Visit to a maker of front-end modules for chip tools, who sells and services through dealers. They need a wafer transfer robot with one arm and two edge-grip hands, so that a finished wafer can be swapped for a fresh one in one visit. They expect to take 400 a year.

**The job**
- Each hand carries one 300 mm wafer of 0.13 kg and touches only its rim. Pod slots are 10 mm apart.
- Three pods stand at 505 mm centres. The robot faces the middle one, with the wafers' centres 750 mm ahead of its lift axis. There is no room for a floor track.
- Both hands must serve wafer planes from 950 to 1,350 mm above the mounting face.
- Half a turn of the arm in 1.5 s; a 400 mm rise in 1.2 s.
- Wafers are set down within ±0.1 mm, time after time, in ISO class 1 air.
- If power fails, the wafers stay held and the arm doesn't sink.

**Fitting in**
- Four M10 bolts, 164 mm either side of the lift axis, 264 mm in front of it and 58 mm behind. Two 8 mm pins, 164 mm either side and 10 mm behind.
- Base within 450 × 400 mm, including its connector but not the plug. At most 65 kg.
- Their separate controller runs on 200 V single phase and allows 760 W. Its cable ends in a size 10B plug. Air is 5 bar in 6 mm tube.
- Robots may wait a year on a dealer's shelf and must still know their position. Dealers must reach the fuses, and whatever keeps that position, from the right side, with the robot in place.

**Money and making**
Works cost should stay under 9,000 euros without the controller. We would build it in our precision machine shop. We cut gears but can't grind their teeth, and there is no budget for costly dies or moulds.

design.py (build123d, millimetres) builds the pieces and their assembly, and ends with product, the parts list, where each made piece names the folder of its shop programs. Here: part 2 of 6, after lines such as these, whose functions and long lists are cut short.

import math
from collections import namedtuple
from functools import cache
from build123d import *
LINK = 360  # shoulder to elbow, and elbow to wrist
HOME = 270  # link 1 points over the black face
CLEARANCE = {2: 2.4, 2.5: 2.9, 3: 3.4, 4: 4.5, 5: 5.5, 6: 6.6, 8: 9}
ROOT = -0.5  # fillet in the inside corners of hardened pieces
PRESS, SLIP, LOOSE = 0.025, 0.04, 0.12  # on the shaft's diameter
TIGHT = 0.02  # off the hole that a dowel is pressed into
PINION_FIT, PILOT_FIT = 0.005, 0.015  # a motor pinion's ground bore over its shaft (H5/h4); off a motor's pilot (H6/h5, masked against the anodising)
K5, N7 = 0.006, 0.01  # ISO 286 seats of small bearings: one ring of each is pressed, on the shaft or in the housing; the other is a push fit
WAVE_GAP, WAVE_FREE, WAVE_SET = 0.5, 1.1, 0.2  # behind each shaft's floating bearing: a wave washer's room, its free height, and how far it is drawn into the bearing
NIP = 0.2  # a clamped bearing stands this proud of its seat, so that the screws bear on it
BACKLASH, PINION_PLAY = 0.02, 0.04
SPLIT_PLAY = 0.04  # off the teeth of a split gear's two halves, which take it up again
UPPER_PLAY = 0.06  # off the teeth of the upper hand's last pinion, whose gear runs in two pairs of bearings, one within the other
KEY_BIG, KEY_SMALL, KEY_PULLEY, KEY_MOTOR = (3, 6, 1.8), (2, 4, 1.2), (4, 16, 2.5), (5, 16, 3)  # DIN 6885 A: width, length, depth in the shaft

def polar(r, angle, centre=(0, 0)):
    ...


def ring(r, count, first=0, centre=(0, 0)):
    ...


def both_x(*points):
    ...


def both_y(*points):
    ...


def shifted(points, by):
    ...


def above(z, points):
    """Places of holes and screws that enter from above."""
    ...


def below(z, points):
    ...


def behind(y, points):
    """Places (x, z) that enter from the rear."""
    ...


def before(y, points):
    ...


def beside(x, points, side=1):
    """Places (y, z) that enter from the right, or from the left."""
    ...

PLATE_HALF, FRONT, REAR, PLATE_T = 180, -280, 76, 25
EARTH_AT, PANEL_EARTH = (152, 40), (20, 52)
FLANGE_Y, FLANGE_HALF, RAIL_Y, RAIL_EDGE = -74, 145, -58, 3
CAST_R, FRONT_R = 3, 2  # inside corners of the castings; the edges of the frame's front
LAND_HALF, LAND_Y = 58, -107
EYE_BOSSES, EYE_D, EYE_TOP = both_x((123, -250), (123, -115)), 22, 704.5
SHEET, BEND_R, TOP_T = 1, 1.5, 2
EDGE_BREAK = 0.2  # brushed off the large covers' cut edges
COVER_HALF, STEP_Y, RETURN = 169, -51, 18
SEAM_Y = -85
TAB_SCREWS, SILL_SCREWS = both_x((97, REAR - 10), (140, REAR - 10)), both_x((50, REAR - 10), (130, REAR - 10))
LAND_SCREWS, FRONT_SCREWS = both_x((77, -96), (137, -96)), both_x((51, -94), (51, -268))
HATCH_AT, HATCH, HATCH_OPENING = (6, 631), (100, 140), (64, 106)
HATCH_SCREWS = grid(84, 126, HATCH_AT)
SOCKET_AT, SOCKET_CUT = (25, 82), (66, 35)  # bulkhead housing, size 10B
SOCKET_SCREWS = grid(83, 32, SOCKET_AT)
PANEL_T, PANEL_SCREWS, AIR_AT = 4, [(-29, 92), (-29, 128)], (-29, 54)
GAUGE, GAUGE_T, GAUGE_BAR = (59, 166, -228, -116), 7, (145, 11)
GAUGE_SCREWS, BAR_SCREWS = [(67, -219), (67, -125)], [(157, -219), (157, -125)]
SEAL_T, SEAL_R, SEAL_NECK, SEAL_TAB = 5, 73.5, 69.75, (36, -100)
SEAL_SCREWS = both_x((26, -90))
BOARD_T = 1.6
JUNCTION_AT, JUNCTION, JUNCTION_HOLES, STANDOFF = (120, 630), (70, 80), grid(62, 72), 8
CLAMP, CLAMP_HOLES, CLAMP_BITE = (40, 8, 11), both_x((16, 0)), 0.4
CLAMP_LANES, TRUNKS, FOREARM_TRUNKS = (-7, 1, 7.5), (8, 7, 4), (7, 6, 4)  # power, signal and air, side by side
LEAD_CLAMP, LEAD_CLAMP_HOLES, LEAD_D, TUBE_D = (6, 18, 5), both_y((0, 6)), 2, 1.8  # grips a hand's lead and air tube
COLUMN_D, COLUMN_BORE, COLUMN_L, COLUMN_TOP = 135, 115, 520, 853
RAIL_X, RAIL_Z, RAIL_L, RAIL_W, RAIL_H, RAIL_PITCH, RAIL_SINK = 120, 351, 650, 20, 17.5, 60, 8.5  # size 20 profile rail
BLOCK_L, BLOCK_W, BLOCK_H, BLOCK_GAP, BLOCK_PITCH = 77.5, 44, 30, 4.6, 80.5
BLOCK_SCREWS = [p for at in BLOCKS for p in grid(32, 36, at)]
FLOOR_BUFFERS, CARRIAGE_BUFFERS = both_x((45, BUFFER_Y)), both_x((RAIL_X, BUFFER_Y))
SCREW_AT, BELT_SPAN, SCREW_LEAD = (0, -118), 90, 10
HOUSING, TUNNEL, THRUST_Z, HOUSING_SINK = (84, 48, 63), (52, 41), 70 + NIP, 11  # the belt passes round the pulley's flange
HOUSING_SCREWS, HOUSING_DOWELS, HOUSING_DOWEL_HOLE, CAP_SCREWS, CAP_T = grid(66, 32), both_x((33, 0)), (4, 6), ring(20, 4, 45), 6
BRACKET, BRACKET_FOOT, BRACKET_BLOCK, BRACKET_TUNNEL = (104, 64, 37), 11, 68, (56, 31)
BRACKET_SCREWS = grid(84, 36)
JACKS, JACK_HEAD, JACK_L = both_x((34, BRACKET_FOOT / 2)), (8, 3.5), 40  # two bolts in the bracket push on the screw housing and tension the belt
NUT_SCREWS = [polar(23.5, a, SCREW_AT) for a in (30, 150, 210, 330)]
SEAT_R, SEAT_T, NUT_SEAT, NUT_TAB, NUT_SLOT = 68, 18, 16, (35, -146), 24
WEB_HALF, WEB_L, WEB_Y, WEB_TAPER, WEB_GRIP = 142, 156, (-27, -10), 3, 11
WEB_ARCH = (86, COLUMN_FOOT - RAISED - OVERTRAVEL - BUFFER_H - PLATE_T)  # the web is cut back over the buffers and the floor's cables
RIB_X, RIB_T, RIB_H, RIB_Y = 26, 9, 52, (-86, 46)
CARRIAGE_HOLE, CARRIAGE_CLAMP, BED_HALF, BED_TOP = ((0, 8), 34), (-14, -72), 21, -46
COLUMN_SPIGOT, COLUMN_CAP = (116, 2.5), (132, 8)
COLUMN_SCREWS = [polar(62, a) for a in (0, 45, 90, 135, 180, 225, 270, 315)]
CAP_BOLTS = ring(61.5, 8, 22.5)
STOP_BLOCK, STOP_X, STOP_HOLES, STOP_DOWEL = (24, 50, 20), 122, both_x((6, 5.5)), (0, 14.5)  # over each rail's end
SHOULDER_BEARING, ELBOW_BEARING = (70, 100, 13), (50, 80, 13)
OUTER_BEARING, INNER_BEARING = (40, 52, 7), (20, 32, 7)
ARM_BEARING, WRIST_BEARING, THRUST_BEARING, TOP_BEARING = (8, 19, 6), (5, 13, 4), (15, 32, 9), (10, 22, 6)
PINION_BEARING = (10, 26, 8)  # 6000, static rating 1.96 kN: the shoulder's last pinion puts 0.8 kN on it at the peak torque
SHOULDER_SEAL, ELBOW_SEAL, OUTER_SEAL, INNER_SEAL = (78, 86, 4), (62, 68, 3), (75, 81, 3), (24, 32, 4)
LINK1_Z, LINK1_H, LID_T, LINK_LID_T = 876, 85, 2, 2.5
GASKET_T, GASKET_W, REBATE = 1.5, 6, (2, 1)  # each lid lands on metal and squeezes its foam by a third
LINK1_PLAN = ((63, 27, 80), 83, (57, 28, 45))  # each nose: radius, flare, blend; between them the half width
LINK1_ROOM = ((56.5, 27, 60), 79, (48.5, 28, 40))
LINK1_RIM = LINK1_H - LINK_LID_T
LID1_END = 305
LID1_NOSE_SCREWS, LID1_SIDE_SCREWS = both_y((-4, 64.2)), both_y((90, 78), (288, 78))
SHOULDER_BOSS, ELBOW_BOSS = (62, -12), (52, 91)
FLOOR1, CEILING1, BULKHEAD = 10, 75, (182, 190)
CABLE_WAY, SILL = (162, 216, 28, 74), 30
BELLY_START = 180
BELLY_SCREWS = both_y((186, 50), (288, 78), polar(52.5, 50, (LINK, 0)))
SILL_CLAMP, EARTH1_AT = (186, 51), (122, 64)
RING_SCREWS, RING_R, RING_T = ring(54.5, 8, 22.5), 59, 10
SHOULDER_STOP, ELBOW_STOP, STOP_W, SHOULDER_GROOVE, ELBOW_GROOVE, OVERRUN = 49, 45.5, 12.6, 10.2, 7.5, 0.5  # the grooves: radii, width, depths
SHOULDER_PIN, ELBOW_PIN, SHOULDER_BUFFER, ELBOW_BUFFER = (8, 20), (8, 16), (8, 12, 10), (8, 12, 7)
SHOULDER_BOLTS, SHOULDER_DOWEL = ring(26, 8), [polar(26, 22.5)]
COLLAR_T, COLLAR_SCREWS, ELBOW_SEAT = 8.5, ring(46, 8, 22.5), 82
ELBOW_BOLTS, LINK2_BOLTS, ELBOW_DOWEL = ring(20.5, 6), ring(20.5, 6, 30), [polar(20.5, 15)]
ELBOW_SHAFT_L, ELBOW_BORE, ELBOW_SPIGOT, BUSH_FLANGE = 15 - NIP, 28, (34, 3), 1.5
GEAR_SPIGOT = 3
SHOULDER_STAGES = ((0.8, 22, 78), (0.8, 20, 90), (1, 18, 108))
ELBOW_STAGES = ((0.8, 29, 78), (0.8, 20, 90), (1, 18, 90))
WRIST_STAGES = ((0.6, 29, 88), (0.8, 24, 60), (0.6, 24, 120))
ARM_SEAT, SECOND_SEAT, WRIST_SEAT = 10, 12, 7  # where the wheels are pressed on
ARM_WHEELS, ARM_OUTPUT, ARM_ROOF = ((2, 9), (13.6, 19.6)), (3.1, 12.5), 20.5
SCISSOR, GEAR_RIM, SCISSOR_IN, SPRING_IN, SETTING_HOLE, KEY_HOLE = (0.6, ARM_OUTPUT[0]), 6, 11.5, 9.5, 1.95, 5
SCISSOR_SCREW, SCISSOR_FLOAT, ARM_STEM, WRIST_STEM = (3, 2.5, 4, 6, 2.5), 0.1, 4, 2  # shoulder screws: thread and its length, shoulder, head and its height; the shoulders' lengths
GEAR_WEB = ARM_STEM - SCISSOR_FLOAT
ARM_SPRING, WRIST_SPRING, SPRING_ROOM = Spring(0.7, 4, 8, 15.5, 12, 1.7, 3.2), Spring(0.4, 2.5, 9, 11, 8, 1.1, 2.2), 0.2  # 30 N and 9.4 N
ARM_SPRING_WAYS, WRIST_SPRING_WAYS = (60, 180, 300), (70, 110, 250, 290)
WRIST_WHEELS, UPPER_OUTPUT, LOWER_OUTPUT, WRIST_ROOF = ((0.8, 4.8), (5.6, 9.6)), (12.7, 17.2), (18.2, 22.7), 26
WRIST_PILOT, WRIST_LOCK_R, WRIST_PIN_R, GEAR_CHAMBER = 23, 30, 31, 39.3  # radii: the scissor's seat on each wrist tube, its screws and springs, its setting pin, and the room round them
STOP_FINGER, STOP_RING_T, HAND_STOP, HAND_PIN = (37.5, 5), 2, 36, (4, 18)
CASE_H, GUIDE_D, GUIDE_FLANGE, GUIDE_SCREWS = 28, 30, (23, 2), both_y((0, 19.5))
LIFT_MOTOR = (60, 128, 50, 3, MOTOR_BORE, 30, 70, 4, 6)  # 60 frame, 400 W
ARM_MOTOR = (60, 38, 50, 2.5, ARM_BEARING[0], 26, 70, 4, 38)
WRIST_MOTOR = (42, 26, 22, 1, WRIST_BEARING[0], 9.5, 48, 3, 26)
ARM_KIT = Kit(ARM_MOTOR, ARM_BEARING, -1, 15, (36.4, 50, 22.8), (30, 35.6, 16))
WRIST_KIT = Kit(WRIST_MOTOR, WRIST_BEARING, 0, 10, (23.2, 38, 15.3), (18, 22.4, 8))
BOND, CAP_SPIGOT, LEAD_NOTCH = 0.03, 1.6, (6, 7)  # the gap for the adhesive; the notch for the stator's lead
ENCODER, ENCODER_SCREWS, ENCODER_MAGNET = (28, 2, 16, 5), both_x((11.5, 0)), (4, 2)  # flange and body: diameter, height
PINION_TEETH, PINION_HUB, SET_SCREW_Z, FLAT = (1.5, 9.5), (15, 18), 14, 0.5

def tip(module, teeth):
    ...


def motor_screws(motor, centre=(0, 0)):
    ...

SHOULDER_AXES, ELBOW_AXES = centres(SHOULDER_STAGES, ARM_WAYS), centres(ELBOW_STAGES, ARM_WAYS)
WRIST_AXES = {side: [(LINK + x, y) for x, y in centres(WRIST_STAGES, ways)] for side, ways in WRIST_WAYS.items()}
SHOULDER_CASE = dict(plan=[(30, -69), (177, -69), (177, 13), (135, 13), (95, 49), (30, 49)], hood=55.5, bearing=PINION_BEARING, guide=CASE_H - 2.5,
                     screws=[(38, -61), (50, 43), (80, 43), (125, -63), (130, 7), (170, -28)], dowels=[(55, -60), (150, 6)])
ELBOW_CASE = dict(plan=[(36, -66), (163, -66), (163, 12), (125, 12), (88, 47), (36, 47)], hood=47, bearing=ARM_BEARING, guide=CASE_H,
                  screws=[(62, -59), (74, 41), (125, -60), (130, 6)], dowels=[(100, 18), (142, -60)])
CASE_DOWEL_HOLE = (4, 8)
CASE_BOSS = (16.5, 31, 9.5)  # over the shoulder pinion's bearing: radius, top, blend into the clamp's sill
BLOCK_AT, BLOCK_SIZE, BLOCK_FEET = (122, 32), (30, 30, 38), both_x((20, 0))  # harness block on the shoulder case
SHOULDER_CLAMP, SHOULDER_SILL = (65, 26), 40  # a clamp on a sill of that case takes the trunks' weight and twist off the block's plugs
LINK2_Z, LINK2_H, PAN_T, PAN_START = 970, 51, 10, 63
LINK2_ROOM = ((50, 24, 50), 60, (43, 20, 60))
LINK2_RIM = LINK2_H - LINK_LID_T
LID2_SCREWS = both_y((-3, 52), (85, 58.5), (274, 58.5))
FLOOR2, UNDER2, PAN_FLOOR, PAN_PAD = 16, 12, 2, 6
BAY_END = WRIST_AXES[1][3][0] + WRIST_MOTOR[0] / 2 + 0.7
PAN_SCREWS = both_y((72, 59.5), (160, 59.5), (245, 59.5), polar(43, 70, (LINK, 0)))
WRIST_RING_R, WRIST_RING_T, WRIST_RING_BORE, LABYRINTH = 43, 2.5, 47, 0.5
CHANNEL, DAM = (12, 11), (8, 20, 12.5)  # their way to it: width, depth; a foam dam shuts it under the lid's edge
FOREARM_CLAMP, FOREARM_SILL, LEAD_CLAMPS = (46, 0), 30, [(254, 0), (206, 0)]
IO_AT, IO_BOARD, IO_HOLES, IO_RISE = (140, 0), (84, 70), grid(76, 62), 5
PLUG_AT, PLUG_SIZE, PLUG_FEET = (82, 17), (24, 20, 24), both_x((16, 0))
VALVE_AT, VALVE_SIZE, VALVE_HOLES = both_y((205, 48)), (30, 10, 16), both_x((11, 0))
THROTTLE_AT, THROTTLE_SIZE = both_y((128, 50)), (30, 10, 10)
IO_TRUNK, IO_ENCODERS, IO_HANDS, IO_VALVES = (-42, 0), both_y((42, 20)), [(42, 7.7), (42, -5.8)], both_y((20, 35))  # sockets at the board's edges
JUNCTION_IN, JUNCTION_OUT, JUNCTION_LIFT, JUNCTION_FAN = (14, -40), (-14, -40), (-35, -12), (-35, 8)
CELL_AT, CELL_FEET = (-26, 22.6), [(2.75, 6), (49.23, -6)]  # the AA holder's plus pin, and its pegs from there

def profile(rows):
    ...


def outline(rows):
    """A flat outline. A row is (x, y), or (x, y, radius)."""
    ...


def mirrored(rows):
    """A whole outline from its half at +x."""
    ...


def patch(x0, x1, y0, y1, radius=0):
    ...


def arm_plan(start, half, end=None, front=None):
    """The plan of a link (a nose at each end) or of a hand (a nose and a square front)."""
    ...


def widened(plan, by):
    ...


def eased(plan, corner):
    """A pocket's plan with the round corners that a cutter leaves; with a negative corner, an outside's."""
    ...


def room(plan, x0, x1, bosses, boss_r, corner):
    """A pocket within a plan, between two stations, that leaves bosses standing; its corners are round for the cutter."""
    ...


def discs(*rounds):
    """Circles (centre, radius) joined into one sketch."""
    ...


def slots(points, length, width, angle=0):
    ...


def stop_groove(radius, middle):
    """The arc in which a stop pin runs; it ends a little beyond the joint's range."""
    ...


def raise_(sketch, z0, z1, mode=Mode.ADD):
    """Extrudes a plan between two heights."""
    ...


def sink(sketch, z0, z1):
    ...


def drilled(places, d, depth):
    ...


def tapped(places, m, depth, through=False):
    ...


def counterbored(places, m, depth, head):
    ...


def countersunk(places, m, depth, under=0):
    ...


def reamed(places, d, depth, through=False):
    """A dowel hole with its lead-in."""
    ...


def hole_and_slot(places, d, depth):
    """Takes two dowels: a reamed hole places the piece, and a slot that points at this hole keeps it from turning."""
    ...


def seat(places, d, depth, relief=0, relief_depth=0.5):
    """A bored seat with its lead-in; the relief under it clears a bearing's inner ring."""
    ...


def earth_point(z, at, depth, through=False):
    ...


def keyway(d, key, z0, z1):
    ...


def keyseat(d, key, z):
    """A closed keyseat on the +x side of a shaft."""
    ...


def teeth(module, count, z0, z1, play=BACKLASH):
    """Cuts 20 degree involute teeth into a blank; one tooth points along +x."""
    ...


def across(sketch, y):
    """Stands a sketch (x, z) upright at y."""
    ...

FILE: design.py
def make_top_cover():
    narrow = FLANGE_HALF + SHEET
    with BuildPart() as cover:
        raise_(outline(mirrored([(LAND_HALF + 0.3, SEAM_Y), (LAND_HALF + 0.3, LAND_Y, 1), (narrow, LAND_Y, 2), (narrow, STEP_Y, 2), (COVER_HALF, STEP_Y, 2.5), (COVER_HALF, REAR, 1.5)])), 0, TOP_T)
        drilled(above(TOP_T, [(0, 0)]), 2 * SEAL_NECK + 0.5, TOP_T)
        chamfer(cover.edges().filter_by(Plane.XY), EDGE_BREAK)
        drilled(above(TOP_T, LAND_SCREWS + TAB_SCREWS), CLEARANCE[4], TOP_T)
    return cover.part


def make_front_cover():
    with BuildPart() as cover:
        raise_(patch(-LAND_HALF, LAND_HALF, FRONT, SEAM_Y - 0.3, 1.5), 0, TOP_T)
        drilled(above(TOP_T, FRONT_SCREWS), CLEARANCE[4], TOP_T)
        drilled(above(TOP_T, [SCREW_AT]), 6, TOP_T)  # grease way to the top bearing
    return cover.part


def make_hatch():
    with BuildPart() as hatch:
        with BuildSketch():
            RectangleRounded(*HATCH, 3)
        extrude(amount=SHEET)
        drilled(above(SHEET, [(y - HATCH_AT[0], z - HATCH_AT[1]) for y, z in HATCH_SCREWS]), CLEARANCE[4], SHEET)
    return hatch.part


def make_socket_panel():
    with BuildPart() as panel:
        with BuildSketch():
            add(outline([(-42, 42, 3), (73, 42, 3), (73, 110, 3), (-18, 110, 3), (-18, 136, 3), (-42, 136, 3)]))
            with Locations(SOCKET_AT):
                RectangleRounded(*SOCKET_CUT, 2, mode=Mode.SUBTRACT)
        extrude(amount=PANEL_T)
        tapped(above(PANEL_T, SOCKET_SCREWS + PANEL_SCREWS + [PANEL_EARTH]), 4, PANEL_T, through=True)
        drilled(above(PANEL_T, [AIR_AT]), CLEARANCE[8], PANEL_T)
    return panel.part


def make_gauge_plate():
    with BuildPart() as plate:
        raise_(patch(*GAUGE, 1.5), 0, GAUGE_T)
        sink(discs((EYE_BOSSES[2], EYE_D / 2 + 2)), 0, 3)  # clears the boss under it
        countersunk(above(GAUGE_T, GAUGE_SCREWS + BAR_SCREWS), 4, GAUGE_T)
    return plate.part


def make_gauge_bar():
    with BuildPart() as bar:
        raise_(patch(GAUGE_BAR[0], *GAUGE[1:], 1.5), -GAUGE_BAR[1], 0)
        tapped(above(0, BAR_SCREWS), 4, GAUGE_BAR[1], through=True)
    return bar.part


def make_column_seal():
    with BuildPart() as seal:
        with BuildSketch():
            Circle(SEAL_R)
            add(patch(-SEAL_TAB[0], SEAL_TAB[0], SEAL_TAB[1], 0, 6))
        extrude(amount=-SEAL_T)
        raise_(discs(((0, 0), SEAL_NECK)), 0, TOP_T)
        drilled(above(TOP_T, [(0, 0)]), COLUMN_D + 1, TOP_T + SEAL_T)  # 0.5 labyrinth gap
        countersunk(above(0, SEAL_SCREWS), 3, SEAL_T)
    return seal.part


def clamped(sizes):
    """The heights of a clamp's three steps: it bites into both cables and only holds the air tube."""
    return sizes[0] - CLAMP_BITE, sizes[1] - CLAMP_BITE, sizes[2]


def stepped_clamp(sizes):
    with BuildPart() as clamp:
        with BuildSketch():
            RectangleRounded(*CLAMP[:2], 1)
        extrude(amount=CLAMP[2])
        for lane, d, height in zip(CLAMP_LANES, sizes, clamped(sizes)):
            sink(patch(CLAMP_LANES[0] - sizes[0] / 2 - 0.5, lane + d / 2 + 0.5, -CLAMP[1], CLAMP[1]), 0, height)
        drilled(below(0, CLAMP_HOLES), CLEARANCE[3], CLAMP[2])
    return clamp.part


@cache
def make_cable_clamp():
    return stepped_clamp(TRUNKS)


@cache
def make_sill_clamp():
    return stepped_clamp(FOREARM_TRUNKS)


def lead_clamp_body():
    raise_(patch(-LEAD_CLAMP[0] / 2, LEAD_CLAMP[0] / 2, -LEAD_CLAMP[1] / 2, LEAD_CLAMP[1] / 2, 1), 0, LEAD_CLAMP[2])
    sink(patch(-LEAD_CLAMP[0], LEAD_CLAMP[0], -LEAD_D - 0.3, LEAD_D + 0.3), 0, TUBE_D)


@cache
def make_lead_clamp():  # in a hand, screwed from its underside
    with BuildPart() as clamp:
        lead_clamp_body()
        tapped(below(0, LEAD_CLAMP_HOLES), 2.5, LEAD_CLAMP[2], through=True)
    return clamp.part


@cache
def make_bay_clamp():  # in link 2, screwed from above, under the lid
    with BuildPart() as clamp:
        lead_clamp_body()
        drilled(below(0, LEAD_CLAMP_HOLES), CLEARANCE[3], LEAD_CLAMP[2])
    return clamp.part


def bare_board(size, points, pegs, feet=()):
    with BuildPart() as board:
        with BuildSketch():
            Rectangle(*size)
        extrude(amount=BOARD_T)
        drilled(above(BOARD_T, points), 3.2, BOARD_T)
        drilled(above(BOARD_T, pegs), 1.7, BOARD_T)  # for the locating pegs of JST PUD sockets
        if feet:
            drilled(above(BOARD_T, feet), 2.64, BOARD_T)  # for a Keystone 2460 cell holder
    return board.part


def make_junction_board():
    return bare_board(JUNCTION, JUNCTION_HOLES, [p for at in (JUNCTION_IN, JUNCTION_OUT) for p in shifted(both_x((9.9, 2.4)), at)], shifted(CELL_FEET, CELL_AT))


def make_io_board():
    return bare_board(IO_BOARD, IO_HOLES, shifted(both_y((2.4, 7.9)), IO_TRUNK))


# ================================================================ lift
def make_screw_housing():
    with BuildPart() as housing:
        with BuildSketch():
            RectangleRounded(*HOUSING[:2], 4)
        extrude(amount=HOUSING[2])
        sink(patch(-TUNNEL[0] / 2, TUNNEL[0] / 2, -HOUSING[1], HOUSING[1]), 0, TUNNEL[1])
        seat(above(HOUSING[2], [(0, 0)]), THRUST_BEARING[1], PLATE_T + HOUSING[2] - THRUST_Z, 27, THRUST_Z - PLATE_T - TUNNEL[1])
        tapped(above(HOUSING[2], CAP_SCREWS), 4, 10)
        counterbored(above(HOUSING[2], HOUSING_SCREWS), 6, HOUSING[2], HOUSING_SINK)
        hole_and_slot(below(0, HOUSING_DOWELS), *HOUSING_DOWEL_HOLE)
    return housing.part


BEARING_CAP = [(12.5, 0, 0.4), (24, 0, 0.4), (24, CAP_T, 0.4), (12.5, CAP_T, 0.4)]


def make_bearing_cap():
    with BuildPart() as cap:
        revolve(profile(BEARING_CAP), Axis.Z)
        drilled(above(CAP_T, CAP_SCREWS), CLEARANCE[4], CAP_T)
    return cap.part


def make_motor_bracket():
    with BuildPart() as bracket:
        with BuildSketch():
            RectangleRounded(*BRACKET[:2], 4)
        extrude(amount=BRACKET_FOOT)
        with BuildSketch():
            Rectangle(BRACKET_BLOCK, BRACKET[1])
        extrude(amount=BRACKET[2])
        sink(patch(-BRACKET_TUNNEL[0] / 2, BRACKET_TUNNEL[0] / 2, -BRACKET[1], BRACKET[1]), 0, BRACKET_TUNNEL[1])
        seat(above(BRACKET[2], [(0, 0)]), LIFT_MOTOR[2], BRACKET[2] - BRACKET_TUNNEL[1])
        sink(slots(BRACKET_SCREWS, 13, CLEARANCE[6], 90), 0, BRACKET_FOOT)  # the belt is tensioned along these
        tapped(above(BRACKET[2], motor_screws(LIFT_MOTOR)), 4, BRACKET[2] - BRACKET_TUNNEL[1], through=True)
        tapped(behind(BRACKET[1] / 2, JACKS), 5, 14)
    return bracket.part


@cache
def make_stop_block():  # meets an upper buffer of the carriage
    width, depth, height = STOP_BLOCK
    with BuildPart() as block:
        raise_(patch(-width / 2, width / 2, 0, depth), 0, height)
        drilled(behind(depth, STOP_HOLES), CLEARANCE[6], depth)
        reamed(before(0, [STOP_DOWEL]), 6, 8.5)
    return block.part


BLOCK_Y = RAIL_Y + BLOCK_H
PAD_X = RAIL_X - BLOCK_W / 2 - 2


def carriage_casting(top=0, stock=0):
    """The carriage's cast shape: seat, nut tab, web, pads and ribs, all drafted downward."""
    slope = WEB_TAPER / WEB_L
    with BuildPart() as casting:
        for z in (top, -SEAT_T):
            grow = slope * (z + SEAT_T)
            with BuildSketch(Plane.XY.offset(z)):
                Circle(SEAT_R + grow)
                add(patch(-NUT_TAB[0] - grow, NUT_TAB[0] + grow, NUT_TAB[1] - grow, 0, 8))
        loft(ruled=True)
        ends = [(z, slope * z) for z in (top, -WEB_L)]
        loft([patch(-WEB_HALF - WEB_TAPER - g, WEB_HALF + WEB_TAPER + g, WEB_Y[0] - g, WEB_Y[1] + g).moved(Pos(0, 0, z)) for z, g in ends], ruled=True)
        arch = outline(mirrored([(WEB_ARCH[0], -WEB_L), (WEB_ARCH[0] - WEB_L + WEB_ARCH[1], -WEB_ARCH[1])]))
        extrude(across(arch, 0), amount=SEAT_R, dir=(0, -1, 0), mode=Mode.SUBTRACT)
        for s in (1, -1):
            front = [BLOCK_Y - (stock + WEB_TAPER + g if stock else 0) for _, g in ends]
            loft([patch(s * (PAD_X - WEB_TAPER - g), s * (WEB_HALF + WEB_TAPER + g), y, WEB_Y[1] - 2 * WEB_TAPER).moved(Pos(0, 0, z)) for (z, g), y in zip(ends, front)], ruled=True)
            loft([patch(s * RIB_X - t / 2, s * RIB_X + t / 2, *ys).moved(Pos(0, 0, z)) for z, t, ys in ((-SEAT_T, RIB_T, RIB_Y), (-RIB_H, RIB_T - 2, (WEB_Y[0] - 4, WEB_Y[1] + 4)))], ruled=True)
        boxes = [(edge, edge.bounding_box()) for edge in casting.edges()]
        under = [(edge, b) for edge, b in boxes if b.size.Z < 0.01 and abs(b.min.Z + SEAT_T) < 0.01]
        along_web = [edge for edge, b in under if b.size.Y < 0.01 and WEB_Y[0] - 1 < b.min.Y < WEB_Y[1] + 1]
        along_ribs = [edge for edge, b in under + [pair for pair in boxes if pair[1].size.Z > SEAT_T and pair[1].size.Y < 2] if b.size.X < 2 and abs(abs(b.min.X) - RIB_X) < RIB_T * 0.6]
        fillet(along_web + along_ribs, CAST_R)
    return casting.part


def make_carriage():
    with BuildPart() as carriage:
        add(carriage_casting())
        raise_(discs(((0, 0), (COLUMN_SPIGOT[0] - LOOSE) / 2)), 0, COLUMN_SPIGOT[1])
        sink(patch(-SEAT_R, SEAT_R, FRONT, RIB_Y[0] - 1), -SEAT_T, -NUT_SEAT)
        sink(slots([(0, NUT_TAB[1])], 2 * (SCREW_AT[1] - NUT_TAB[1]) + NUT_SLOT, NUT_SLOT, 90), -SEAT_T, 0)
        drilled(above(COLUMN_SPIGOT[1], CARRIAGE_HOLE[:1]), CARRIAGE_HOLE[1], SEAT_T + COLUMN_SPIGOT[1] + CAST_R)
        tapped(above(0, NUT_SCREWS), 5, NUT_SEAT, through=True)
        tapped(above(0, CARRIAGE_BUFFERS), 6, 11)
        countersunk(below(-SEAT_T, COLUMN_SCREWS), 5, SEAT_T)
        counterbored(behind(WEB_Y[1], BLOCK_SCREWS), 5, WEB_Y[1] - BLOCK_Y, WEB_Y[1] - BLOCK_Y - WEB_GRIP)
        y, z = CARRIAGE_CLAMP
        extrude(across(patch(-BED_HALF, BED_HALF, -WEB_L - 12, BED_TOP, 8), y), amount=6, dir=(0, 1, 0), mode=Mode.SUBTRACT)  # the cables' bed
        tapped(behind(y, shifted(CLAMP_HOLES, (0, z))), 3, 7)
    return carriage.part


COLUMN = [(COLUMN_SPIGOT[0] / 2, 0, 0.5), (COLUMN_D / 2, 0, 0.5), (COLUMN_D / 2, COLUMN_L, 0.6), (COLUMN_CAP[0] / 2, COLUMN_L, 0.3),
          (COLUMN_CAP[0] / 2, COLUMN_L - COLUMN_CAP[1]), (COLUMN_BORE / 2, COLUMN_L - COLUMN_CAP[1]), (COLUMN_BORE / 2, 4), (COLUMN_SPIGOT[0] / 2, 4)]


def make_column():
    with BuildPart() as column:
        revolve(profile(COLUMN), Axis.Z)
        tapped(below(0, COLUMN_SCREWS), 5, 14)
        tapped(above(COLUMN_L - COLUMN_CAP[1], CAP_BOLTS), 4, 10)
    return column.part


# ================================================================ shoulder, elbow and link 1
SHOULDER_NECK = LINK1_Z + SHOULDER_BOSS[1] - COLUMN_TOP
SHOULDER_TOP = SHOULDER_NECK + SHOULDER_BEARING[2] - GEAR_SPIGOT - NIP
SHOULDER_UNDER = -SHOULDER_GROOVE - 2.8
SHOULDER_SHAFT = [(18, -2, 1), (38, -2), (38, SHOULDER_UNDER, 0.5), (COLUMN_BORE / 2 - 0.5, SHOULDER_UNDER, 0.5), (COLUMN_BORE / 2 - 0.5, -COLUMN_CAP[1]),
                  ((COLUMN_CAP[0] - LOOSE) / 2, -COLUMN_CAP[1], 0.6), ((COLUMN_CAP[0] - LOOSE) / 2, 0, 0.3), (SHOULDER_SEAL[0] / 2, 0),
                  (SHOULDER_SEAL[0] / 2, SHOULDER_NECK, 0.8), (SHOULDER_BEARING[0] / 2, SHOULDER_NECK), (SHOULDER_BEARING[0] / 2, SHOULDER_TOP, 0.5), (18, SHOULDER_TOP, 1)]


def make_shoulder_shaft():
    with BuildPart() as shaft:
        revolve(profile(SHOULDER_SHAFT), Axis.Z)
        sink(stop_groove(SHOULDER_STOP, HOME), -SHOULDER_GROOVE, 0)
        counterbored(above(0, CAP_BOLTS), 4, COLUMN_CAP[1], 4.5)
        tapped(above(SHOULDER_TOP, SHOULDER_BOLTS), 5, 11)
        reamed(above(SHOULDER_TOP, SHOULDER_DOWEL), 4 - TIGHT, 5.5)
    return shaft.part


SHOULDER_RING = [(SHOULDER_SEAL[0] / 2 + 0.5, -RING_T, 0.4), (RING_R, -RING_T, 0.4), (RING_R, 0, 0.3), (SHOULDER_SEAL[1] / 2, 0, 0.4),
                 (SHOULDER_SEAL[1] / 2, -SHOULDER_SEAL[2] - 1.5), (SHOULDER_SEAL[0] / 2 + 0.5, -SHOULDER_SEAL[2] - 1.5)]


def make_shoulder_ring():
    with BuildPart() as clamp:
        revolve(profile(SHOULDER_RING), Axis.Z)
        reamed(below(-RING_T, [(SHOULDER_STOP, 0)]), SHOULDER_PIN[0] - TIGHT, RING_T, through=True)
        counterbored(below(-RING_T, RING_SCREWS), 4, RING_T, 4.5)
    return clamp.part


def output_gear_rows(stage, bearing, face, hub, well):
    """The blank of a joint's gear: its spigot enters the bearing, and its hub clamps the inner ring."""
    r, (low, high) = tip(stage[0], stage[2]), ARM_OUTPUT
    return [(GUIDE_D / 2 + 1, face - GEAR_SPIGOT, 0.5), (bearing[0] / 2, face - GEAR_SPIGOT, 0.5), (bearing[0] / 2, face), (hub, face, 0.4), (hub, low, ROOT), (r, low, 0.3), (r, high, 0.3),
            (r - GEAR_RIM, high, 0.4), (r - GEAR_RIM, low + GEAR_WEB, ROOT), (well, low + GEAR_WEB, 0.4), (well, face + 4, ROOT), (GUIDE_D / 2 + 1, face + 4, 0.5)]


def scissor_rows(stage, hub, band):
    """The blank of a scissor: a flat ring that turns on its gear's hub; its top lies on the gear."""
    r, bore, (low, high) = tip(stage[0], stage[2]), hub + SLIP / 2, band
    return [(bore, low, 0.2), (r, low, 0.2), (r, high, 0.2), (bore, high, 0.6)]


def locks(stage):
    """The shoulder screws that keep a scissor on the shoulder's or the elbow's gear."""
    return ring(tip(*stage[::2]) - SCISSOR_IN, 3)


def setting_hole(stage):
    return [polar(tip(*stage[::2]) - SCISSOR_IN, 30)]


def spring_seats(radius, ways):
    """The middles of a scissor's springs; each lies along its place's y."""
    return [Rot(0, 0, way) * Pos(radius, 0) for way in ways]


def arm_seats(stage):
    return spring_seats(tip(*stage[::2]) - SPRING_IN, ARM_SPRING_WAYS)


def pocket_depth(spring):
    """How deep a spring's pocket is in the gear."""
    return spring.outer + SPRING_ROOM - spring.sunk


def spring_pockets(spring, seats, side):
    """Half pockets for the springs, which bear on the square end on this side and stand clear of the round one."""
    width = spring.outer + SPRING_ROOM
    with BuildSketch() as pockets:
        with Locations(*seats):
            with Locations((0, -side * width / 2)):
                SlotOverall(spring.fitted + width - 1, width, rotation=90)
            with Locations((0, side * (spring.fitted - spring.relief) / 2)):
                SlotCenterToCenter(width, spring.relief)
    return pockets.sketch


def coil_spring(spring):
    with BuildPart() as coil:
        with BuildSketch():
            Circle(spring.outer / 2)
            Circle(spring.outer / 2 - spring.wire, mode=Mode.SUBTRACT)
        extrude(amount=spring.fitted)
    return coil.part


@cache
def make_arm_spring():
    return coil_spring(ARM_SPRING)


@cache
def make_wrist_spring():
    return coil_spring(WRIST_SPRING)


SHOULDER_FACE, ELBOW_FACE = SHOULDER_BOSS[1] + SHOULDER_BEARING[2] - FLOOR1, CEILING1 - ELBOW_SEAT
SHOULDER_HUB, ELBOW_HUB = (SHOULDER_STAGES[2], SHOULDER_BEARING, SHOULDER_FACE, 39), (ELBOW_STAGES[2], ELBOW_BEARING, ELBOW_FACE, 29.5)
SHOULDER_GEAR, ELBOW_GEAR = output_gear_rows(*SHOULDER_HUB, 32), output_gear_rows(*ELBOW_HUB, 25.5)
SHOULDER_SCISSOR, ELBOW_SCISSOR = [scissor_rows(stage, hub, SCISSOR) for stage, _, _, hub in (SHOULDER_HUB, ELBOW_HUB)]


def output_gear(rows, stage, face, bolts, m, dowels, d):
    with BuildPart() as gear:
        revolve(profile(rows), Axis.Z)
        teeth(stage[0], stage[2], *ARM_OUTPUT, SPLIT_PLAY)
        drilled(below(face - GEAR_SPIGOT, bolts), CLEARANCE[m], GEAR_SPIGOT + 4)
        reamed(below(face - GEAR_SPIGOT, dowels), d, GEAR_SPIGOT + 4, through=True)
        drilled(above(ARM_OUTPUT[0] + GEAR_WEB, locks(stage)), CLEARANCE[SCISSOR_SCREW[2]], GEAR_WEB)
        drilled(above(ARM_OUTPUT[0] + GEAR_WEB, setting_hole(stage)), SETTING_HOLE, GEAR_WEB)
        sink(spring_pockets(ARM_SPRING, arm_seats(stage), -1), ARM_OUTPUT[0], ARM_OUTPUT[0] + pocket_depth(ARM_SPRING))
    return gear.part

def scissor_gear(rows, stage):
    with BuildPart() as gear:
        revolve(profile(rows), Axis.Z)
        teeth(stage[0], stage[2], *SCISSOR, SPLIT_PLAY)
        tapped(above(SCISSOR[1], locks(stage)), SCISSOR_SCREW[0], SCISSOR[1] - SCISSOR[0], through=True)
        drilled(above(SCISSOR[1], setting_hole(stage)), SETTING_HOLE, SCISSOR[1] - SCISSOR[0])
        sink(spring_pockets(ARM_SPRING, arm_seats(stage), 1), SCISSOR[1] - ARM_SPRING.sunk, SCISSOR[1])
    return gear.part


def make_shoulder_scissor():
    return scissor_gear(SHOULDER_SCISSOR, SHOULDER_STAGES[2])


def make_elbow_scissor():
    return scissor_gear(ELBOW_SCISSOR, ELBOW_STAGES[2])


def make_shoulder_gear():
    return output_gear(SHOULDER_GEAR, SHOULDER_STAGES[2], SHOULDER_FACE, SHOULDER_BOLTS, 5, SHOULDER_DOWEL, 4)


def make_elbow_gear():
    return output_gear(ELBOW_GEAR, ELBOW_STAGES[2], ELBOW_FACE, ELBOW_BOLTS, 4, [(-x, y) for x, y in ELBOW_DOWEL], 3)


def from_elbow(points):
    """Points of the elbow's gear train, in link 1."""
    return [(LINK - x, y) for x, y in points]


def shoulder_bay():
    return room(arm_plan(*LINK1_ROOM), -LINK, BULKHEAD[0], LID1_NOSE_SCREWS + LID1_SIDE_SCREWS[:2], 5, 10.5)


def elbow_bay():
    return room(arm_plan(*LINK1_ROOM), BULKHEAD[1], 2 * LINK, LID1_SIDE_SCREWS[2:], 5, 10.5)


def rebate(opening):
    return widened(opening, REBATE[0])


def gasket(opening):
    """A frame of closed-cell foam, stuck under a lid; its rim is squeezed in the opening's rebate."""
    with BuildPart() as foam:
        raise_(widened(opening, REBATE[0] - 0.2), -GASKET_T, 0)
        sink(widened(opening, REBATE[0] - GASKET_W), -GASKET_T, 0)
    return foam.part


def lid_1_opening():
    return shoulder_bay() + patch(*CABLE_WAY, 10.5)


def make_link_1():
    with BuildPart() as link:
        raise_(arm_plan(*LINK1_PLAN), 0, LINK1_H)
        raise_(discs(((0, 0), SHOULDER_BOSS[0])), SHOULDER_BOSS[1] + NIP, 0)
        sink(patch(-LINK, LID1_END, -LINK, LINK), LINK1_RIM, LINK1_H)
        raise_(discs(((LINK, 0), ELBOW_BOSS[0])), LINK1_H, ELBOW_BOSS[1] - NIP)
        sink(patch(BELLY_START, 2 * LINK, -LINK, LINK), 0, LID_T)
        # the shoulder's bay opens upward, the elbow's downward
        sink(shoulder_bay(), FLOOR1, LINK1_RIM)
        sink(elbow_bay(), LID_T, CEILING1)
        sink(patch(*CABLE_WAY, 10.5), SILL, LINK1_RIM)
        sink(rebate(lid_1_opening()), LINK1_RIM - REBATE[1], LINK1_RIM)
        sink(rebate(elbow_bay()), LID_T, LID_T + REBATE[1])
        seat(below(SHOULDER_BOSS[1] + NIP, [(0, 0)]), SHOULDER_BEARING[1], SHOULDER_BEARING[2] - NIP, 88, -SHOULDER_FACE)
        seat(above(ELBOW_BOSS[1] - NIP, [(LINK, 0)]), ELBOW_BEARING[1], ELBOW_BOSS[1] - NIP - ELBOW_SEAT, 68, -ELBOW_FACE)
        seat(above(FLOOR1, SHOULDER_AXES[1:2]), PINION_BEARING[1] - N7, PINION_BEARING[2], 18)
        seat(above(FLOOR1, SHOULDER_AXES[2:3]) + below(CEILING1, from_elbow(ELBOW_AXES[1:3])), ARM_BEARING[1] - N7, ARM_BEARING[2], 15)
        tapped(below(SHOULDER_BOSS[1] + NIP, RING_SCREWS), 4, 8.5)
        tapped(above(ELBOW_BOSS[1] - NIP, shifted(COLLAR_SCREWS, (LINK, 0))), 4, 9.5)
        tapped(above(FLOOR1, SHOULDER_CASE["screws"]), 4, FLOOR1, through=True)
        earth_point(FLOOR1, EARTH1_AT, FLOOR1, through=True)
        tapped(below(CEILING1, from_elbow(ELBOW_CASE["screws"])), 4, LINK1_RIM - CEILING1, through=True)
        reamed(above(FLOOR1, SHOULDER_CASE["dowels"]) + below(CEILING1, from_elbow(ELBOW_CASE["dowels"])), 4 - TIGHT, 4.5)
        tapped(above(LINK1_RIM, LID1_NOSE_SCREWS + LID1_SIDE_SCREWS), 3, 7.5)
        tapped(below(LID_T, BELLY_SCREWS), 2.5, 7)
        tapped(above(SILL, [(SILL_CLAMP[0], SILL_CLAMP[1] + x) for x, _ in CLAMP_HOLES]), 3, 7)
    return link.part


def make_link_1_lid():
    with BuildPart() as lid:
        raise_(arm_plan(*LINK1_PLAN), 0, LINK_LID_T)
        sink(patch(LID1_END - 0.3, 2 * LINK, -LINK, LINK), 0, LINK_LID_T)
        drilled(above(LINK_LID_T, LID1_NOSE_SCREWS + LID1_SIDE_SCREWS), CLEARANCE[3], LINK_LID_T)
    return lid.part


def make_link_1_gasket():
    return gasket(lid_1_opening())


def make_belly_gasket():
    return gasket(elbow_bay())


def make_link_1_belly():
    with BuildPart() as lid:
        raise_(arm_plan(*LINK1_PLAN), 0, LID_T)
        sink(patch(-LINK, BELLY_START + 0.3, -LINK, LINK), 0, LID_T)
        countersunk(below(0, BELLY_SCREWS), 2.5, LID_T)
    return lid.part


COLLAR_BORE = ELBOW_SEAT + ELBOW_BEARING[2] - ELBOW_BOSS[1]
COLLAR = [(ELBOW_BEARING[1] / 2, 0, 0.4), (ELBOW_BOSS[0], 0, 0.4), (ELBOW_BOSS[0], COLLAR_T, 0.4), (ELBOW_SEAL[1] / 2, COLLAR_T, 0.4), (ELBOW_SEAL[1] / 2, COLLAR_BORE), (ELBOW_BEARING[1] / 2, COLLAR_BORE)]


def make_elbow_collar():
    with BuildPart() as collar:
        revolve(profile(COLLAR), Axis.Z)
        counterbored(above(COLLAR_T, COLLAR_SCREWS), 4, COLLAR_T, 4.5)
        reamed(above(COLLAR_T, [(ELBOW_STOP, 0)]), ELBOW_PIN[0] - TIGHT, COLLAR_T, through=True)
    return collar.part


ELBOW_NECK = ELBOW_BEARING[2] - GEAR_SPIGOT - NIP
ELBOW_SHAFT = [(ELBOW_BORE / 2, 0, 0.8), (ELBOW_BEARING[0] / 2, 0, 0.5), (ELBOW_BEARING[0] / 2, ELBOW_NECK), (ELBOW_SEAL[0] / 2, ELBOW_NECK, 0.6), (ELBOW_SEAL[0] / 2, ELBOW_SHAFT_L, 0.3),
               ((ELBOW_SPIGOT[0] - SLIP) / 2, ELBOW_SHAFT_L), ((ELBOW_SPIGOT[0] - SLIP) / 2, ELBOW_SHAFT_L + ELBOW_SPIGOT[1], 0.5), (ELBOW_BORE / 2, ELBOW_SHAFT_L + ELBOW_SPIGOT[1], 0.8)]


def make_elbow_shaft():
    with BuildPart() as shaft:
        revolve(profile(ELBOW_SHAFT), Axis.Z)
        tapped(below(0, ELBOW_BOLTS) + above(ELBOW_SHAFT_L, LINK2_BOLTS), 4, 11.5)
        reamed(below(0, ELBOW_DOWEL) + above(ELBOW_SHAFT_L, ELBOW_DOWEL), 3 - TIGHT, 4.5)
    return shaft.part


def gear_case(case, stages, axes, motor, feet=()):
    """Closes a gear train, holds its second bearings and carries its motor."""
    joint, second, first, pinion = axes
    walls, first_r = outline([(*p, 6) for p in case["plan"]]), tip(*stages[0][::2]) + 2
    roof = walls + discs((joint, case["hood"]))
    if feet:
        roof += patch(case["plan"][-1][0], BLOCK_AT[0] + 28, 0, case["plan"][-1][1], 6)
    open_below = [at for at in motor_screws(motor, pinion) if math.dist(at, first) < first_r + 3]
    with BuildPart() as cover:
        raise_(walls, 0, ARM_ROOF)
        sink(discs((joint, case["hood"] + 1), (second, tip(*stages[1][::2]) + 2), (first, first_r), (pinion, motor[0] / 2 - 12), *[(at, 5.5) for at in open_below]), 0, ARM_ROOF)
        raise_(eased(roof, -3.5), ARM_ROOF, CASE_H)
        if case["bearing"] == PINION_BEARING:
            sill = slots([SHOULDER_CLAMP], CLAMP[0] + 2, CLAMP[1], 90)
            raise_(eased(discs((second, CASE_BOSS[0])) + sill, -CASE_BOSS[2]), CASE_H, CASE_BOSS[1])
            raise_(sill, CASE_BOSS[1], SHOULDER_SILL)
            tapped(above(SHOULDER_SILL, shifted([(y, x) for x, y in CLAMP_HOLES], SHOULDER_CLAMP)), 3, 7)
        for at, bearing in ((second, case["bearing"]), (first, ARM_BEARING)):
            seat(below(ARM_ROOF, [at]), bearing[1], bearing[2] + WAVE_GAP)
        drilled(above(CASE_H, [(-locks(stages[2])[0][0], 0)]), KEY_HOLE, CASE_H - ARM_ROOF)  # the scissor's setting pin is pulled here
        seat(above(CASE_H, [pinion]), motor[2], 3, 28, CASE_H - ARM_ROOF - 3)
        if case["guide"] < CASE_H:  # the cable guide is sunk, so that it lines the whole of the gear's bore
            sink(discs((joint, GUIDE_FLANGE[0] + 1)), case["guide"], CASE_H)
        seat(above(case["guide"], [joint]), GUIDE_D, case["guide"] - ARM_ROOF)
        tapped(above(case["guide"], GUIDE_SCREWS), 3, case["guide"] - ARM_ROOF, through=True)
        counterbored(above(CASE_H, case["screws"]), 4, CASE_H, 4.5)
        hole_and_slot(below(0, case["dowels"]), *CASE_DOWEL_HOLE)
        for at in motor_screws(motor, pinion):
            tapped(above(CASE_H, [at]), motor[7], 8, through=at in open_below)
        if feet:
            tapped(above(CASE_H, feet), 3, CASE_H, through=True)
    return cover.part


def make_shoulder_case():
    return gear_case(SHOULDER_CASE, SHOULDER_STAGES, SHOULDER_AXES, ARM_MOTOR, shifted(BLOCK_FEET, BLOCK_AT))


def make_elbow_case():
    return gear_case(ELBOW_CASE, ELBOW_STAGES, ELBOW_AXES, ARM_MOTOR)


CABLE_GUIDE = [(13, -37.5, 0.6), (GUIDE_D / 2 - 0.1, -37.5, 0.5), (GUIDE_D / 2 - 0.1, 0), (GUIDE_FLANGE[0], 0), (*GUIDE_FLANGE, 0.4), (13, GUIDE_FLANGE[1], 1.2)]


@cache
def make_cable_guide():  # keeps the harness off the gears
    with BuildPart() as guide:
        revolve(profile(CABLE_GUIDE), Axis.Z)
        drilled(above(GUIDE_FLANGE[1], GUIDE_SCREWS), CLEARANCE[3], GUIDE_FLANGE[1])
    return guide.part


BUSH_R, BUSH_ENDS = ELBOW_BORE / 2 - 0.1, (-18, 8.5)
ELBOW_BUSH = [(12, BUSH_ENDS[0], 1), (BUSH_R, BUSH_ENDS[0], 0.5), (BUSH_R, 0), (16.5, 0), (16.5, BUSH_FLANGE, 0.3), (BUSH_R, BUSH_FLANGE), (BUSH_R, BUSH_ENDS[1], 0.5), (12, BUSH_ENDS[1], 1)]


def make_elbow_bush():  # lines the hollow elbow for the harness; link 2 shuts its flange in
    with BuildPart() as bush:
        revolve(profile(ELBOW_BUSH), Axis.Z)
    return bush.part


# ================================================================ gears
def shaft_rows(steps, bearing, roof):
    """A pinion shaft: a journal at each end, and between them steps (radius, end). It is pushed into the link's bearing; the cover's bearing is pressed on."""
    pushed, pressed = bearing[0] / 2, (bearing[0] + K5) / 2
    low, high = (pressed, pushed) if bearing == WRIST_BEARING else (pushed, pressed)
    steps = [(low, 0), *steps, (high, roof + bearing[2])]
    rows, z = [(0, -bearing[2])], -bearing[2]
    for k, (r, end) in enumerate(steps):
        for at, other in ((z, k - 1), (end, k + 1)):
            neighbour = steps[other] if 0 <= other < len(steps) else (0, 0)
            rows.append((r, at, 0.3) if r > neighbour[0] and end - z > 0.5 else (r, at, ROOT) if neighbour == max(steps) and end - z > 0.9 else (r, at))
        z = end
    return rows + [(0, z)]


def pinion_shaft(stage, band, wheel, d, collar, bearing, roof, key, key_shift=0, play=BACKLASH):
    """Sizes of a shaft whose pinion lies over band and whose wheel is pressed on, up to a collar."""
    seat_r, pinion, shoulder = (d + PRESS) / 2, (tip(*stage[:2]), band[1]), bearing[0] / 2 + 1
    if wheel[1] <= band[0]:
        steps = [(seat_r, wheel[1]), (collar / 2, band[0]), pinion, (shoulder, roof)]
    else:
        steps = [(shoulder, band[0]), pinion, (collar / 2, wheel[0])] + ([(seat_r, roof)] if shoulder == d / 2 else [(seat_r, roof - 0.5), (shoulder, roof)])
    return dict(rows=shaft_rows(steps, bearing, roof), stage=stage, band=band, wheel=wheel, d=d, key=key, key_z=sum(wheel) / 2 + key_shift, bearing=bearing, roof=roof, play=play)


def wider(band):
    return band[0] - 0.4, band[1] + 0.4


ARM_FIRST = pinion_shaft(SHOULDER_STAGES[1], wider(ARM_WHEELS[1]), ARM_WHEELS[0], ARM_SEAT, 13, ARM_BEARING, ARM_ROOF, KEY_BIG)
SHOULDER_SECOND, ARM_SECOND = [pinion_shaft(SHOULDER_STAGES[2], (SCISSOR[0], wider(ARM_OUTPUT)[1]), ARM_WHEELS[1], SECOND_SEAT, 15, bearing, ARM_ROOF, KEY_BIG)
                               for bearing in (PINION_BEARING, ARM_BEARING)]
WRIST_FIRST = pinion_shaft(WRIST_STAGES[1], (WRIST_WHEELS[1][0], wider(WRIST_WHEELS[1])[1]), WRIST_WHEELS[0], WRIST_SEAT, 10, WRIST_BEARING, WRIST_ROOF, KEY_SMALL, -0.6)
LOWER_SECOND = pinion_shaft(WRIST_STAGES[2], wider(LOWER_OUTPUT), WRIST_WHEELS[1], WRIST_SEAT, 10, WRIST_BEARING, WRIST_ROOF, KEY_SMALL)
UPPER_SECOND = pinion_shaft(WRIST_STAGES[2], (UPPER_OUTPUT[0], wider(UPPER_OUTPUT)[1]), WRIST_WHEELS[1], WRIST_SEAT, 10, WRIST_BEARING, WRIST_ROOF, KEY_SMALL, play=UPPER_PLAY)


def geared_shaft(sizes):
    with BuildPart() as shaft:
        revolve(profile(sizes["rows"]), Axis.Z)
        teeth(*sizes["stage"][:2], *sizes["band"], sizes["play"])
        keyseat(sizes["d"], sizes["key"], sizes["key_z"])
    return shaft.part


@cache
def make_arm_first_shaft():
    return geared_shaft(ARM_FIRST)


def make_shoulder_second_shaft():
    return geared_shaft(SHOULDER_SECOND)


def make_arm_second_shaft():  # at the elbow
    return geared_shaft(ARM_SECOND)


@cache
def make_wrist_first_shaft():
    return geared_shaft(WRIST_FIRST)


def make_lower_second_shaft():
    return geared_shaft(LOWER_SECOND)


def make_upper_second_shaft():
    return geared_shaft(UPPER_SECOND)


def wheel_sizes(stage, shaft):
    (low, high), r, bore = shaft["wheel"], tip(stage[0], stage[2]), shaft["d"] / 2
    return dict(rows=[(bore, low, 0.4), (r, low, 0.2), (r, high, 0.2), (bore, high, 0.4)], stage=stage, shaft=shaft)


ARM_FIRST_WHEEL, ARM_SECOND_WHEEL = wheel_sizes(SHOULDER_STAGES[0], ARM_FIRST), wheel_sizes(SHOULDER_STAGES[1], ARM_SECOND)
WRIST_FIRST_WHEEL, WRIST_SECOND_WHEEL = wheel_sizes(WRIST_STAGES[0], WRIST_FIRST), wheel_sizes(WRIST_STAGES[1], LOWER_SECOND)


def gear_wheel(sizes):
    shaft = sizes["shaft"]
    with BuildPart() as wheel:
        revolve(profile(sizes["rows"]), Axis.Z)
        teeth(*sizes["stage"][::2], *shaft["wheel"])
        keyway(shaft["d"], shaft["key"], *shaft["wheel"])
    return wheel.part


@cache
def make_arm_first_wheel():
    return gear_wheel(ARM_FIRST_WHEEL)


@cache
def make_arm_second_wheel():
    return gear_wheel(ARM_SECOND_WHEEL)


@cache
def make_wrist_first_wheel():
    return gear_wheel(WRIST_FIRST_WHEEL)


@cache
def make_wrist_second_wheel():
    return gear_wheel(WRIST_SECOND_WHEEL)


def pinion_sizes(stage, motor, band, hub, screw):
    r, bore = tip(*stage[:2]), (motor[4] + PINION_FIT) / 2
    rows = [(bore, band[0], 0.3), (r, band[0], 0.3), (r, band[1], 0.3), (hub[0] / 2, band[1]), (hub[0] / 2, hub[1], 0.3), (bore, hub[1], 0.3)]
    return dict(rows=rows, stage=stage, band=band, hub=hub, bore=2 * bore, screw=screw)


SHOULDER_PINION = pinion_sizes(SHOULDER_STAGES[0], ARM_MOTOR, PINION_TEETH, PINION_HUB, (3, SET_SCREW_Z))
ELBOW_PINION = pinion_sizes(ELBOW_STAGES[0], ARM_MOTOR, PINION_TEETH, PINION_HUB, (3, SET_SCREW_Z))
WRIST_PINION = pinion_sizes(WRIST_STAGES[0], WRIST_MOTOR, wider(WRIST_WHEELS[0]), (10, 8.7), (2, 6.8))


def motor_pinion(sizes):
    with BuildPart() as pinion:
        revolve(profile(sizes["rows"]), Axis.Z)
        teeth(*sizes["stage"][:2], *sizes["band"], PINION_PLAY)
        tapped(beside(sizes["hub"][0] / 2, [(0, sizes["screw"][1])]), sizes["screw"][0], sizes["hub"][0] / 2, through=True)
    return pinion.part


def make_shoulder_pinion():
    return motor_pinion(SHOULDER_PINION)


def make_elbow_pinion():
    return motor_pinion(ELBOW_PINION)


@cache
def make_wrist_pinion():
    return motor_pinion(WRIST_PINION)


# ================================================================ the arm's motors; z = 0 is the flange, and the shaft points down
Stack = namedtuple("Stack", "floor stator rotor rear rim end")


def stack(kit):
    """Heights in a motor: the housing's floor, the stator, the magnet ring, the rear bearing, the housing's rim and the shaft's end."""
    floor = kit.bearing_z + kit.bearing[2]
    stator = floor + 0.7
    rear = stator + kit.stator[2] + 0.4
    return Stack(floor, stator, stator + (kit.stator[2] - kit.rotor[2]) / 2, rear, rear + CAP_SPIGOT, kit.motor[1] - 1.6)


def motor_square(kit, z0, z1):
    half = kit.motor[0] / 2
    raise_(patch(-half, half, -half, half, 3), z0, z1)
    drilled(above(z1, motor_screws(kit.motor)), CLEARANCE[kit.motor[7]], z1 - z0)


def motor_housing(kit):
    z, (side, _, pilot, pilot_h, *_) = stack(kit), kit.motor
    with BuildPart() as housing:
        motor_square(kit, 0, z.rim)
        raise_(discs(((0, 0), (pilot - PILOT_FIT) / 2)), -pilot_h, 0)
        seat(above(z.rim, [(0, 0)]), kit.stator[1] + BOND, z.rim - z.stator, kit.stator[1] - 3, z.stator - z.floor)
        seat(above(z.floor, [(0, 0)]), kit.bearing[1], kit.bearing[2], kit.relief, kit.bearing_z + pilot_h)
        sink(patch(-LEAD_NOTCH[0] / 2, LEAD_NOTCH[0] / 2, 0, side), z.rim - LEAD_NOTCH[1], z.rim)
    return housing.part


def motor_cap(kit):
    z, top = stack(kit), kit.motor[1]
    with BuildPart() as cap:
        motor_square(kit, z.rim, top)
        raise_(discs(((0, 0), kit.stator[1] / 2)), z.rear, z.rim)
        depth = kit.bearing[2] + WAVE_GAP
        seat(below(z.rear, [(0, 0)]), kit.bearing[1], depth, kit.relief, top - z.rear - depth)
        tapped(above(top, ENCODER_SCREWS), 2, top - z.rear, through=True)
    return cap.part


def motor_shaft_rows(kit):
    z, reach, end, journal = stack(kit), kit.motor[5], kit.motor[4] / 2, (kit.bearing[0] + K5) / 2
    shoulder, hub = end + 0.9, (kit.rotor[0] - BOND) / 2
    return [(0, -reach), (end, -reach, 0.4), (end, kit.bearing_z - 0.5), (journal, kit.bearing_z - 0.5), (journal, z.floor), (shoulder, z.floor, 0.2), (shoulder, z.rotor - 1.5), (hub + 1, z.rotor - 1.5, 0.3),
            (hub + 1, z.rotor, 0.2), (hub, z.rotor), (hub, z.rotor + kit.rotor[2], 0.5), (shoulder, z.rotor + kit.rotor[2]), (shoulder, z.rear, 0.2), (journal, z.rear), (journal, z.end, 0.3), (0, z.end)]


def flat_span(kit):
    """The flat for the pinion's set screw."""
    return -kit.motor[5], -kit.motor[3] - 0.3


def motor_shaft(kit):
    r = kit.motor[4] / 2
    with BuildPart() as shaft:
        revolve(profile(motor_shaft_rows(kit)), Axis.Z)
        sink(patch(r - FLAT, r + 1, -r, r), *flat_span(kit))
    return shaft.part


@cache
def make_arm_motor_housing():
    return motor_housing(ARM_KIT)


@cache
def make_arm_motor_cap():
    return motor_cap(ARM_KIT)


@cache
def make_arm_motor_shaft():
    return motor_shaft(ARM_KIT)


@cache
def make_wrist_motor_housing():
    return motor_housing(WRIST_KIT)


@cache
def make_wrist_motor_cap():
    return motor_cap(WRIST_KIT)


@cache
def make_wrist_motor_shaft():
    return motor_shaft(WRIST_KIT)


# ================================================================ link 2 and wrist
WRIST = (LINK, 0)
WRIST_SHAFTS = [at for axes in WRIST_AXES.values() for at in axes[1:3]]
WRIST_MOTORS = [axes[3] for axes in WRIST_AXES.values()]
GEAR_ROOF, BUSH_ROOM = PAN_PAD + WRIST_ROOF, ELBOW_SPIGOT[1] + BUSH_FLANGE + 0.2
OUTER_TOP = LINK2_RIM + NIP
OUTER_SEAT = OUTER_TOP - 2 * OUTER_BEARING[2]
IO_POSTS, PLUG_SCREWS = shifted(IO_HOLES, IO_AT), shifted([(y, x) for x, y in PLUG_FEET], PLUG_AT)
VALVE_SCREWS, THROTTLE_SCREWS = [[p for at in units for p in shifted(VALVE_HOLES, at)] for units in (VALVE_AT, THROTTLE_AT)]
LEAD_CLAMP_SCREWS = [p for at in LEAD_CLAMPS for p in shifted(LEAD_CLAMP_HOLES, at)]
HAND_PIN_AT = (LINK + HAND_STOP, 0)
CHANNEL_FLOOR, DAM_X, DAM_LANE = LINK2_RIM - CHANNEL[1], LINK - WRIST_RING_R - 1, 3


def pan_room():
    """The room between link 2 and its pan, in which the first wheels turn."""
    first = WRIST_AXES[1][2]
    with BuildSketch() as plan:
        add(patch(PAN_START + 6, first[0], -55, 55, 8))
        add(patch(first[0] - 10, LINK, -first[1], first[1]))
        add(discs((WRIST, GEAR_CHAMBER), *[(at, tip(*WRIST_STAGES[0][::2]) + 1.5) for at in both_y(first)], *[(axes[1], 26.5) for axes in WRIST_AXES.values()]))
    return plan.sketch


def bay_2():
    bay = room(arm_plan(*LINK2_ROOM), -LINK, BAY_END, LID2_SCREWS[:4] + PAN_SCREWS[:4], 4.5, 5.5)
    return eased(bay - [patch(PAN_SCREWS[4][0] - 4.5, LINK, 53 * s, LINK * s, 4) for s in (1, -1)], 3.5)
